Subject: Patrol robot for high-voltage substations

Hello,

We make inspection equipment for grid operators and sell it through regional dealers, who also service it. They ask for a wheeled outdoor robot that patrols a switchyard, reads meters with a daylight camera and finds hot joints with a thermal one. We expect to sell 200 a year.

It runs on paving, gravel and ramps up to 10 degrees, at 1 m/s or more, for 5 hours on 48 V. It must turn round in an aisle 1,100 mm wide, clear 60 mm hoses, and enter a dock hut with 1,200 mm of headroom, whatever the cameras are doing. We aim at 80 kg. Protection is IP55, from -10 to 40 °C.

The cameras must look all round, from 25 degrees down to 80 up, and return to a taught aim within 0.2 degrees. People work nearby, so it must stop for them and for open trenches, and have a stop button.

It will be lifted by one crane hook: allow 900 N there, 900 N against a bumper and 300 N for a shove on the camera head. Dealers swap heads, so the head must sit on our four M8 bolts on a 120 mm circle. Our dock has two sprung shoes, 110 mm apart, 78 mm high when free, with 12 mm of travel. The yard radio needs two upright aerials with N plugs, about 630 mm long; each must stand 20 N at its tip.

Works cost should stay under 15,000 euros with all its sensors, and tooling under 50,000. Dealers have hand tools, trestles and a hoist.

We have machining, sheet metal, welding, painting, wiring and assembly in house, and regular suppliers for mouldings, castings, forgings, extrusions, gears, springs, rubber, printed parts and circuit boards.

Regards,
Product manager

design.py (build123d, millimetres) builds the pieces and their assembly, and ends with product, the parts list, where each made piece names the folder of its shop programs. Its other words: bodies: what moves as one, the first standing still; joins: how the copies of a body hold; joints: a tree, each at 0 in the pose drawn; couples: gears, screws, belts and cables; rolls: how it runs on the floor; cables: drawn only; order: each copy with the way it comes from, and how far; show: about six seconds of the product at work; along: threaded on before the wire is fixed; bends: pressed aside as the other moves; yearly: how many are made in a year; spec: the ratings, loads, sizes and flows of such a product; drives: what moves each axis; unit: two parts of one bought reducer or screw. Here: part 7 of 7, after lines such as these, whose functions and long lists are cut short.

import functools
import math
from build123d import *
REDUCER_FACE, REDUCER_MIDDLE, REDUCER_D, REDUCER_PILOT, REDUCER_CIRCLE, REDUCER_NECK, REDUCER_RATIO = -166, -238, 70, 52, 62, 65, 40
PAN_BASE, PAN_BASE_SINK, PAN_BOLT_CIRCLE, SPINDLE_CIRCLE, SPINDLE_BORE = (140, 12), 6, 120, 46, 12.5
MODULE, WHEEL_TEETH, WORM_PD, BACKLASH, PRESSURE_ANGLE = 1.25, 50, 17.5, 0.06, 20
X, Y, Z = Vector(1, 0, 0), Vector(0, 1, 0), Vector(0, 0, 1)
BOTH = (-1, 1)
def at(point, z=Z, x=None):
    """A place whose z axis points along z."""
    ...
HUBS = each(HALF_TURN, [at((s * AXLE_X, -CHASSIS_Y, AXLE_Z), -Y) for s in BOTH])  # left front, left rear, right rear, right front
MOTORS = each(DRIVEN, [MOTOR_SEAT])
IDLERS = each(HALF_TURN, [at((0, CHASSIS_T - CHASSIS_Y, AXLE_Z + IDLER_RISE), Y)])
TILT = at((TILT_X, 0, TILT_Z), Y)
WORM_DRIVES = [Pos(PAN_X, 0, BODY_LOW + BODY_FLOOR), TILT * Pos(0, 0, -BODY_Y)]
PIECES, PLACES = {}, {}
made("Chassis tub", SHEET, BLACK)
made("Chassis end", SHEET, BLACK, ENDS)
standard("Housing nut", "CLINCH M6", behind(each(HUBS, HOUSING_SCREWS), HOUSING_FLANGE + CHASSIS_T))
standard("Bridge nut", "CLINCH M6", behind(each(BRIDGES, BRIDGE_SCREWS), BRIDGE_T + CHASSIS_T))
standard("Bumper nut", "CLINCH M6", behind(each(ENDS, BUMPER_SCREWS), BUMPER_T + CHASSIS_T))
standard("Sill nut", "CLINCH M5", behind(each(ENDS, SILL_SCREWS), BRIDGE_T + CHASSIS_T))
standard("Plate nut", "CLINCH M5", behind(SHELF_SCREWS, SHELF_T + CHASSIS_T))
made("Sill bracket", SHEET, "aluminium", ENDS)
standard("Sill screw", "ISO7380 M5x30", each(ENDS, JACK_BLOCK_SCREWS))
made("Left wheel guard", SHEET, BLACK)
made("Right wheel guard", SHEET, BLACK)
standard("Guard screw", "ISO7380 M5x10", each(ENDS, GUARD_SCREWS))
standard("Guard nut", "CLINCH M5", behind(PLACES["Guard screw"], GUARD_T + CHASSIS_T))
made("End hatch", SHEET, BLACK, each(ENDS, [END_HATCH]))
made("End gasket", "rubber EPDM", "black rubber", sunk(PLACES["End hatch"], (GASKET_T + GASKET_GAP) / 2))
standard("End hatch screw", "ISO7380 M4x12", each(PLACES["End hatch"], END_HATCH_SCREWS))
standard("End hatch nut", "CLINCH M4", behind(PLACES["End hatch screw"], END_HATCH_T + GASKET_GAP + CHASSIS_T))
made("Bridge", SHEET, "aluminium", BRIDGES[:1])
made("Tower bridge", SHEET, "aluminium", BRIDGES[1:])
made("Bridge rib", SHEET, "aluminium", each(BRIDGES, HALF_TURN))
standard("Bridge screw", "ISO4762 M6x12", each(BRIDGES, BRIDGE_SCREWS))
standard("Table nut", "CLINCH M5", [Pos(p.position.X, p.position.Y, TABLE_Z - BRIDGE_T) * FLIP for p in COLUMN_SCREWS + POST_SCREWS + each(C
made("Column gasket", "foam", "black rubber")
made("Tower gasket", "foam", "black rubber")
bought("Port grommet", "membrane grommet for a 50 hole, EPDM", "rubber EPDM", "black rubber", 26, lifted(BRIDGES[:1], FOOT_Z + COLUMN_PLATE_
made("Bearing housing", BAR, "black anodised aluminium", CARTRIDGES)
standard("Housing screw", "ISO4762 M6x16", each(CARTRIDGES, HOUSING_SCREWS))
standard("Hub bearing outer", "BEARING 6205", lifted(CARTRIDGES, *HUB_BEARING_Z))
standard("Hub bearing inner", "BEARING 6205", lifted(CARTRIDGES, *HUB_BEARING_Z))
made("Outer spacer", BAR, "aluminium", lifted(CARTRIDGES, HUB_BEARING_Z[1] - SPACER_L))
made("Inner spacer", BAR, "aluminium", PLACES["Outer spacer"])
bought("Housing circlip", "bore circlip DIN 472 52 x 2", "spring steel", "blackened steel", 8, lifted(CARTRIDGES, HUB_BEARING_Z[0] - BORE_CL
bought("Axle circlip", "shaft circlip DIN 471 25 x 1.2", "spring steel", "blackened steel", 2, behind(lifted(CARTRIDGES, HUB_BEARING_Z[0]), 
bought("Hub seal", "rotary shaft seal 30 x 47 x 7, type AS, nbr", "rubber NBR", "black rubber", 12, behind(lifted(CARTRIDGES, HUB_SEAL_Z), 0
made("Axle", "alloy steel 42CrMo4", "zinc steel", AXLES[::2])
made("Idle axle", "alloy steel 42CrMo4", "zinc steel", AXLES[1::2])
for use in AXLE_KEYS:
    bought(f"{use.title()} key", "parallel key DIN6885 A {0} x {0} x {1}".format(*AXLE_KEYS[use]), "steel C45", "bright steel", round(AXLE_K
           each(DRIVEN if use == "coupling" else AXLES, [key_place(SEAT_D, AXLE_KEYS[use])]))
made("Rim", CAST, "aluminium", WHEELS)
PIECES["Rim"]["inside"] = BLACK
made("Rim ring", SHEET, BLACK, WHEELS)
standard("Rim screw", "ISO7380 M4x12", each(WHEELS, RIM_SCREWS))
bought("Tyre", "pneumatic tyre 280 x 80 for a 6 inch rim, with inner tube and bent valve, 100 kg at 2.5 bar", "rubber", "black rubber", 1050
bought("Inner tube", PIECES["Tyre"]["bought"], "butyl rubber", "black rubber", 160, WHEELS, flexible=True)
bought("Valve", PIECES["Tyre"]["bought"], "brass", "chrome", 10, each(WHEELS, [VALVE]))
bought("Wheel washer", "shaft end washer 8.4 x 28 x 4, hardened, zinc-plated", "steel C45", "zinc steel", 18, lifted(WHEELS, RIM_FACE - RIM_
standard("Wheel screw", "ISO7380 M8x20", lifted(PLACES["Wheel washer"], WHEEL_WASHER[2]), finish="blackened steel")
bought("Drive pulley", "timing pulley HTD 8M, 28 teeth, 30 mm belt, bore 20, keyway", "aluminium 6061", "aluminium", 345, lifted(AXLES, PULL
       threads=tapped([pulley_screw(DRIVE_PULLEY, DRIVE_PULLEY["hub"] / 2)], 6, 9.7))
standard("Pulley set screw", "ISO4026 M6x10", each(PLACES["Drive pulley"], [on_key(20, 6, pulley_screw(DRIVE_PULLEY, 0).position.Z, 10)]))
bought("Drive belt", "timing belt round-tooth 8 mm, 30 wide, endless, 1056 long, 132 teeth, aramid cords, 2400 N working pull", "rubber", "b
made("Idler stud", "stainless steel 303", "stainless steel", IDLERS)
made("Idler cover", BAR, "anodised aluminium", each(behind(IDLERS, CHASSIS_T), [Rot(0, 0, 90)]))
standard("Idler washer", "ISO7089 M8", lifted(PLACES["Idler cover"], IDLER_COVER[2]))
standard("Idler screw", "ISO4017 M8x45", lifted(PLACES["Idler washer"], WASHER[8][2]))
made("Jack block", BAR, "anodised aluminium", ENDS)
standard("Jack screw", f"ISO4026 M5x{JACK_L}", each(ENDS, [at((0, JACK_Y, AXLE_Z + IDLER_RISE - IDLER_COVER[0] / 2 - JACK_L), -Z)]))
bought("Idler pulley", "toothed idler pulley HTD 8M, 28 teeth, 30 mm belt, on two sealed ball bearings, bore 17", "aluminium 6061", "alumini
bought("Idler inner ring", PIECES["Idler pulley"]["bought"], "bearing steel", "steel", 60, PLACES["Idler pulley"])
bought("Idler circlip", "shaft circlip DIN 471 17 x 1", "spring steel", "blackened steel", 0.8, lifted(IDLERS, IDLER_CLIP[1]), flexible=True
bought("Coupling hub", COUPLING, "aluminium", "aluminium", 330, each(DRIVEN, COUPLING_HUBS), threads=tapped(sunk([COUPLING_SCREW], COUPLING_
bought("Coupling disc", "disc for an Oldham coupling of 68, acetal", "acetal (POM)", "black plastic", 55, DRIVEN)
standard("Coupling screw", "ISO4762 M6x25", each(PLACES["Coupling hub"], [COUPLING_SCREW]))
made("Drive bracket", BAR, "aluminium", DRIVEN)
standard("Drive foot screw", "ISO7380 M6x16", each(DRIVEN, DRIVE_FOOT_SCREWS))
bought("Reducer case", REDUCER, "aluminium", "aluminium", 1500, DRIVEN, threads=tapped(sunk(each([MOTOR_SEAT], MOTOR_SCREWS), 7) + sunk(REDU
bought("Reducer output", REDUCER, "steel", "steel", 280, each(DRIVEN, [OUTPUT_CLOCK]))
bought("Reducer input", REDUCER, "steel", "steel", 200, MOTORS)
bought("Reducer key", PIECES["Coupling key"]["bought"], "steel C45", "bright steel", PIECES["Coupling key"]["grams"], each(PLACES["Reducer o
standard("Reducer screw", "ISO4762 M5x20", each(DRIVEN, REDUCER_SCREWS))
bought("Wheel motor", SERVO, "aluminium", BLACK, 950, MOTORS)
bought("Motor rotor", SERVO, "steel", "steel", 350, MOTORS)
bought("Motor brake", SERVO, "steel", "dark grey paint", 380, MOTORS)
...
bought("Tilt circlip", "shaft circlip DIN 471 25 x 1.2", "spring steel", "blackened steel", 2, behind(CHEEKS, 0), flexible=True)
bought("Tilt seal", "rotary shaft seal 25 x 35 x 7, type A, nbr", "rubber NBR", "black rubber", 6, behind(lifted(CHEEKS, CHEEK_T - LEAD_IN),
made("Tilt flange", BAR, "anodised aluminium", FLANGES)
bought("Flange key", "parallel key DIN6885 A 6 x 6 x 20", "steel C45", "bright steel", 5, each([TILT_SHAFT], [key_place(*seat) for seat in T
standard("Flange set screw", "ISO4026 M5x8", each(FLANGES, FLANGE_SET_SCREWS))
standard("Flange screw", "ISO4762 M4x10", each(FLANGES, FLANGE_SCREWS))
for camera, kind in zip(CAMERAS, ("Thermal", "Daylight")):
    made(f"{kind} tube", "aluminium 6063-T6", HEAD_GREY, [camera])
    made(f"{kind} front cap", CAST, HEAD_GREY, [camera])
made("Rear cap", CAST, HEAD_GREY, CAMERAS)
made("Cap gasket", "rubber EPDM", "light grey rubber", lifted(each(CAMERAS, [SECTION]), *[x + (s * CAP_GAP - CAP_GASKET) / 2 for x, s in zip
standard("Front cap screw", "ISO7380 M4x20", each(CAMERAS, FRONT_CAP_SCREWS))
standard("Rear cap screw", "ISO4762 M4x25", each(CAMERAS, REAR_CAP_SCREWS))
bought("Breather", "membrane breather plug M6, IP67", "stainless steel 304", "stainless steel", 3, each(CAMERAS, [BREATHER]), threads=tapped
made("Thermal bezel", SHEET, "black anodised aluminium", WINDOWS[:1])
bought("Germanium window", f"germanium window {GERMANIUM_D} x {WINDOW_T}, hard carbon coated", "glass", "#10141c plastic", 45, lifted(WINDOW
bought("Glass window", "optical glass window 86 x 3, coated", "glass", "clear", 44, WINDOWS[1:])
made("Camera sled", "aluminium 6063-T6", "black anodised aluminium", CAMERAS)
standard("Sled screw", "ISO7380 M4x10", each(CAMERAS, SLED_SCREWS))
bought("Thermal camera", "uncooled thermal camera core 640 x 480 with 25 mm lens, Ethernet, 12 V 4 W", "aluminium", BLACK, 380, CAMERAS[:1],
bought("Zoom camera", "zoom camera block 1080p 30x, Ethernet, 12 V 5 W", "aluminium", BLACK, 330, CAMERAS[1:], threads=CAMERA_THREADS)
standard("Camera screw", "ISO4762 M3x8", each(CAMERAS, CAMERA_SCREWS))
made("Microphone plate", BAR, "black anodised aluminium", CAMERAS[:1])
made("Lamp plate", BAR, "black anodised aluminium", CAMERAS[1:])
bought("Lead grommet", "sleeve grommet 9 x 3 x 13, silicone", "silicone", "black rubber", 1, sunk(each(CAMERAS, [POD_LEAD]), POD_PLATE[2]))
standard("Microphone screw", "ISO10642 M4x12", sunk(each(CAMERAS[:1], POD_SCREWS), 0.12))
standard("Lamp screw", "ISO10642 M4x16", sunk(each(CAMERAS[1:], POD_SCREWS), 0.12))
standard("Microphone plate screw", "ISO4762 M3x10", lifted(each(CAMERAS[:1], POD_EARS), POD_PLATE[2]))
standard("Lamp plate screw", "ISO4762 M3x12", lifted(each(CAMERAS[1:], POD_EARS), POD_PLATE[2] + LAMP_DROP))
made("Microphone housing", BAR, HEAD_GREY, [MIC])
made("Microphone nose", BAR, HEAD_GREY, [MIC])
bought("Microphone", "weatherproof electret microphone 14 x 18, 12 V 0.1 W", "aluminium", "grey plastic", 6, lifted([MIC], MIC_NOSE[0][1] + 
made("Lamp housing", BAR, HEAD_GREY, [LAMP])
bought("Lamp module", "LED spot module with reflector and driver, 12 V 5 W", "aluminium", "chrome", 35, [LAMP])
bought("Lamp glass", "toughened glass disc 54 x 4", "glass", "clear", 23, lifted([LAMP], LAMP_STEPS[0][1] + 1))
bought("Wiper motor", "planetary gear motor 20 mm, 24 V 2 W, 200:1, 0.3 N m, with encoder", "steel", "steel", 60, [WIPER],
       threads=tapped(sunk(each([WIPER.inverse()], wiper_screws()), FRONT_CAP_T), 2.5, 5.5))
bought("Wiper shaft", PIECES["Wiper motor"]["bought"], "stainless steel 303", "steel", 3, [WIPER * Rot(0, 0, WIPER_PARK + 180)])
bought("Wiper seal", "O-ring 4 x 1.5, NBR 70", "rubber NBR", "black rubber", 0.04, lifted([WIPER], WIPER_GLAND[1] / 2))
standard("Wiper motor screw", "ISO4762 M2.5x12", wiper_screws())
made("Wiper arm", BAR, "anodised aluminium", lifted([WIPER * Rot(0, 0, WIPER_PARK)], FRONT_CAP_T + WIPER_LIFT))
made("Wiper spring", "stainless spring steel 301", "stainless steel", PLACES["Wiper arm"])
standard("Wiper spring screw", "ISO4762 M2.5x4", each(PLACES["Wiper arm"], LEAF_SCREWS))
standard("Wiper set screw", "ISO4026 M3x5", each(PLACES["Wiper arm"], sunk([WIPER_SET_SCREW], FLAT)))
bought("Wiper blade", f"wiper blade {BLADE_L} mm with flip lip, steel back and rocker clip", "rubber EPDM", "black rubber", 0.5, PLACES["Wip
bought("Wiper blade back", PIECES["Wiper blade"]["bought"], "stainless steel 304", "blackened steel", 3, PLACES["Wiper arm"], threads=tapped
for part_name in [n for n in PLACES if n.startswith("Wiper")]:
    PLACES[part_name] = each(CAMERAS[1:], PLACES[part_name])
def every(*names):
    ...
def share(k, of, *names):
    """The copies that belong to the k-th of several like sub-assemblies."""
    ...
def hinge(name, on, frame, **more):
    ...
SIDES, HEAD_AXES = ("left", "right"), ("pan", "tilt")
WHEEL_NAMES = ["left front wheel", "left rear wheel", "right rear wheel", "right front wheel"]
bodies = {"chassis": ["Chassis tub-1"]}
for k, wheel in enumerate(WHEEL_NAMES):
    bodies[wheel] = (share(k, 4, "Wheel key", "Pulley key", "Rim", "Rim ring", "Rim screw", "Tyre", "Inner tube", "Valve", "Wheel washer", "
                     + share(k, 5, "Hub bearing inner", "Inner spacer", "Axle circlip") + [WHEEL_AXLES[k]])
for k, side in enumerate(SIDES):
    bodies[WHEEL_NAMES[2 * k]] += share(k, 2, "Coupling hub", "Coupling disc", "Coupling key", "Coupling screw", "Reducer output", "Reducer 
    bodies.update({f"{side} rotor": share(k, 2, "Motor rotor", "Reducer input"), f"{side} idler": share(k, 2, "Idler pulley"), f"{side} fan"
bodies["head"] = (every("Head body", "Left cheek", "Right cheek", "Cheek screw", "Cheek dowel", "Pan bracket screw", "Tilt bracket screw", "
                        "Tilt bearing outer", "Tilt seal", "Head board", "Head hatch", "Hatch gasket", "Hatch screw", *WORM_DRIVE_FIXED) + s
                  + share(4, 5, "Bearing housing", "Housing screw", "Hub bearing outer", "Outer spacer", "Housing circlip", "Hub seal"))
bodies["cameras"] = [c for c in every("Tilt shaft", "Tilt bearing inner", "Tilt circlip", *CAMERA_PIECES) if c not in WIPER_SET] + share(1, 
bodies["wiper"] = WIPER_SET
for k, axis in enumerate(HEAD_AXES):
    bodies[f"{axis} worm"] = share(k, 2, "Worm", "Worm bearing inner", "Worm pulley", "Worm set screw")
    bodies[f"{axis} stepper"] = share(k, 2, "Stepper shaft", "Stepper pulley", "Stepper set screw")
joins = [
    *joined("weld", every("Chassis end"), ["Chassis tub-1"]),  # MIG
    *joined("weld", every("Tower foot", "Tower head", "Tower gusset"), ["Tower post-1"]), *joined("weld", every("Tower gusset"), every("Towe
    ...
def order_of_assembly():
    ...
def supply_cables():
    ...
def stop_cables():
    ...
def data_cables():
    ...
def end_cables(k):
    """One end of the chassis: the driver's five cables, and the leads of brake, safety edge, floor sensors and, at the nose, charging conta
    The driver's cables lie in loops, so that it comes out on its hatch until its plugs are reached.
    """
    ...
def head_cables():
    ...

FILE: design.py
# 48 V: battery, 25 Ah, fused inside -> 40 A fuse -> main switch -> the fuse block's plus bar; minus goes to its minus bar (6 mm2). The battery reports on its data lead.
#   Charge, 4 A: the two contacts under the nose (4 mm2) -> charge guard, which loses 0.1 W and keeps them dead off the dock -> 15 A fuse, in a way of its own ->
#   the main switch's battery terminal. With the switch off the battery still charges, and the plus bar and all behind it are dead.
#   Below 0 C the pack refuses charge, and the charger feeds the heating film in it (60 W of some 190) until the cells are warm.
#   It then refuses the drives' braking current too (up to 300 W); the drive rail still lacks a braking resistor for it.
# 48 V drive rail: plus bar -> contactor -> drive bar -> each servo driver (2 x 4 mm2, 15 A, 30 A peak).
#   The precharge unit (2 A fuse, 47 ohm) bridges the contactor, which closes only when the drive bar has reached 90 %.
#   Each driver has a cable to its motor, one to its encoder, CAN from the computer, and a stop lead from the safety relay.
# 24 V, 10 A: plus bar -> 10 A fuse -> converter -> power board, which has a fused outlet for computer (1.5 A), network switch, radio, scanner,
#   safety relay (1 A with coil, brakes and the four floor sensors), head and head drives (0.8 A each, fused at the head plug's 1.5 A), switches both fans,
#   and feeds and reads both sonars, the dock sensor and the key switch, which tells the computer to start or shut down.
# 24 V head drive rail: power board -> the safety relay's force-guided contact -> head plug -> slip ring -> both stepper drivers and the wiper's bridge, which have no other supply.
# Stop loop: the stop button opens both channels of the safety relay, which cuts the head drive rail at once; the worms then hold pan and tilt.
#   The wheels' drivers ramp down at 3 m/s2 (0.37 s and 202 mm from full speed; the rear wheels would lift at 4.5);
#   after 0.5 s the relay takes away their torque, drops the contactor and cuts both spring brakes, which it feeds itself (24 V, 0.3 A each).
#   It resets only if the contactor's mirror contact has closed, and reports to the computer, which stays on, as do the cameras.
#   A safety edge, or a floor sensor that loses the floor, stops the robot in the same way, but bars only its own direction, so that the robot can back off.
#   With 30 ms for sensor, relay and driver that stop takes 235 of the 305 mm by which the floor sensors look ahead of the wheels.
#   The sonars' beams reach 22 degrees down, and hold an obstacle of the bumper's height from 970 to 650 ahead of it. Once they have found one, the speed stays at 0.25 m/s
#   (reached in 300 mm) until its place is passed; the drivers never run faster than that in reverse. The stop then takes 18 of the edge's 22 mm.
#   The same low speed holds on every mapped ramp and wherever the inertial unit reads over 5 degrees of pitch, so that a stop downhill does not pitch the robot onto its bumper.
#   At the crest of a mapped ramp the floor falls out of the floor sensors' range: there, and only at that speed, the computer has the relay mute them for 2 s.
#   With the key held at "push", the relay lifts both brakes while the drives stay cut; if the battery is flat, a charger on the contacts feeds it.
# Head: both 24 V rails, RS-485 and two Ethernet links pass the plug under the pan spindle, rise to the slip ring (14 ways), and go on to the head board.
#   It drives both steppers (1.2 A a phase) and the wiper motor from the drive rail; from the other it makes 12 V, 2 A for both cameras, lamp and microphone,
#   and 5 V, 0.5 A for its controller, the absolute encoders on both worm wheels and the wiper's encoder. Five leads pass through the tilt shaft.
# Data: computer - network switch - radio, scanner and cameras; two coaxial leads to the aerials; USB (5 V) to the inertial unit.
cables = [*supply_cables(), *stop_cables(), *data_cables(), *end_cables(0), *end_cables(1), *head_cables()]

product = {
    "name": "Substation inspection robot",
    "yearly": 200,
    "pieces": PIECES,
    "bodies": bodies,
    "joins": joins,
    "joints": [
        *[hinge(wheel, "chassis", at(hub.position, -Y)) for wheel, hub in zip(WHEEL_NAMES, HUBS)],
        *[hinge(f"{side} {what}", "chassis", frames[k]) for what, frames in (("rotor", MOTORS), ("idler", IDLERS), ("fan", PLACES["Fan frame"])) for k, side in enumerate(SIDES)],
        hinge("pan", "chassis", WORM_DRIVES[0], moves="head"),
        hinge("tilt", "head", TILT, moves="cameras", range=[-30, 90]),
        *[hinge(f"{axis} {what.lower()}", "head", PLACES[what][k]) for k, axis in enumerate(HEAD_AXES) for what in ("Worm", "Stepper")],
        hinge("wiper", "cameras", PLACES["Wiper motor"][0], range=[-55, 20]),
    ],
    "couples": [
        *[{"follows": WHEEL_NAMES[2 * k + 1], "drive": WHEEL_NAMES[2 * k], "between": share(k, 2, "Drive pulley")[::-1], "belt": f"Drive belt-{k + 1}"} for k in range(2)],
        *[{"follows": f"{side} idler", "drive": WHEEL_NAMES[2 * k], "between": [f"Idler pulley-{k + 1}", f"Drive pulley-{2 * k + 1}"], "belt": f"Drive belt-{k + 1}"} for k, side in enumerate(SIDES)],
        *[{"follows": f"{side} rotor", "drive": WHEEL_NAMES[2 * k], "ratio": REDUCER_RATIO * -BOTH[k], "between": share(k, 2, "Reducer input", "Reducer output"), "unit": True} for k, side in enumerate(SIDES)],
        *[{"follows": f"{axis} worm", "drive": axis, "ratio": WHEEL_TEETH * -BOTH[k], "between": share(k, 2, "Worm", "Worm wheel")} for k, axis in enumerate(HEAD_AXES)],
        *[{"follows": f"{axis} stepper", "drive": f"{axis} worm", "between": share(k, 2, "Stepper pulley", "Worm pulley"), "belt": f"Head belt-{k + 1}"} for k, axis in enumerate(HEAD_AXES)],
    ],
    # Head: 0.3 N m at speed x 2 x 50 x 0.35 = 10 N m; the worms (lead angle 4 degrees) lock themselves.
    "drives": [
        *[{"joint": WHEEL_NAMES[2 * k], "by": share(k, 2, "Wheel motor", "Motor rotor"), "rated": 48, "peak": 80, "speed": 450, "brake": True} for k in range(2)],
        *[{"joint": axis, "by": share(k, 2, "Stepper", "Stepper shaft"), "rated": 10, "peak": 14, "speed": speed} for k, (axis, speed) in enumerate(zip(HEAD_AXES, (35, 12)))],
        {"joint": "wiper", "by": every("Wiper motor", "Wiper shaft"), "rated": 0.3, "peak": 0.6, "speed": 180},
        *[{"joint": f"{side} fan", "by": share(k, 2, "Fan frame", "Fan rotor"), "rated": 0.004, "peak": 0.008, "speed": 18000} for k, side in enumerate(SIDES)],
    ],
    "bends": [["Wiper blade-1", "Glass window-1"]],
    "rolls": {"along": [-1, 0, 0], "wheels": [[wheel, tyre] for wheel, tyre in zip(WHEEL_NAMES, every("Tyre"))]},
    "cables": cables,
    "order": order_of_assembly(),
    "show": [{"move": {"roll": 500, "left fan": 3600, "right fan": 3600}, "seconds": 1}, {"move": {"pan": 70, "tilt": 24}, "seconds": 2}, {"move": {"wiper": -55}, "seconds": 0.4}, {"move": {"wiper": 0}, "seconds": 0.4},
             {"move": {"pan": 0, "tilt": 0}, "seconds": 2}, {"move": {"roll": 0}, "seconds": 2}],
    "spec": {"grams": 80000,
             "volts": 48, "run_hours": 5, "ip": 55, "mates": [["Pan base-1", f"PCD {PAN_BOLT_CIRCLE}"]],
             "loads": [{"on": "Eye bolt-1", "newtons": 900, "way": Z}, {"on": "Bumper carrier-1", "newtons": 900, "way": X},  # hanging from a crane; all wheels pushing
                       {"on": "Head body-1", "newtons": 300, "way": Y}]},  # a shove
}
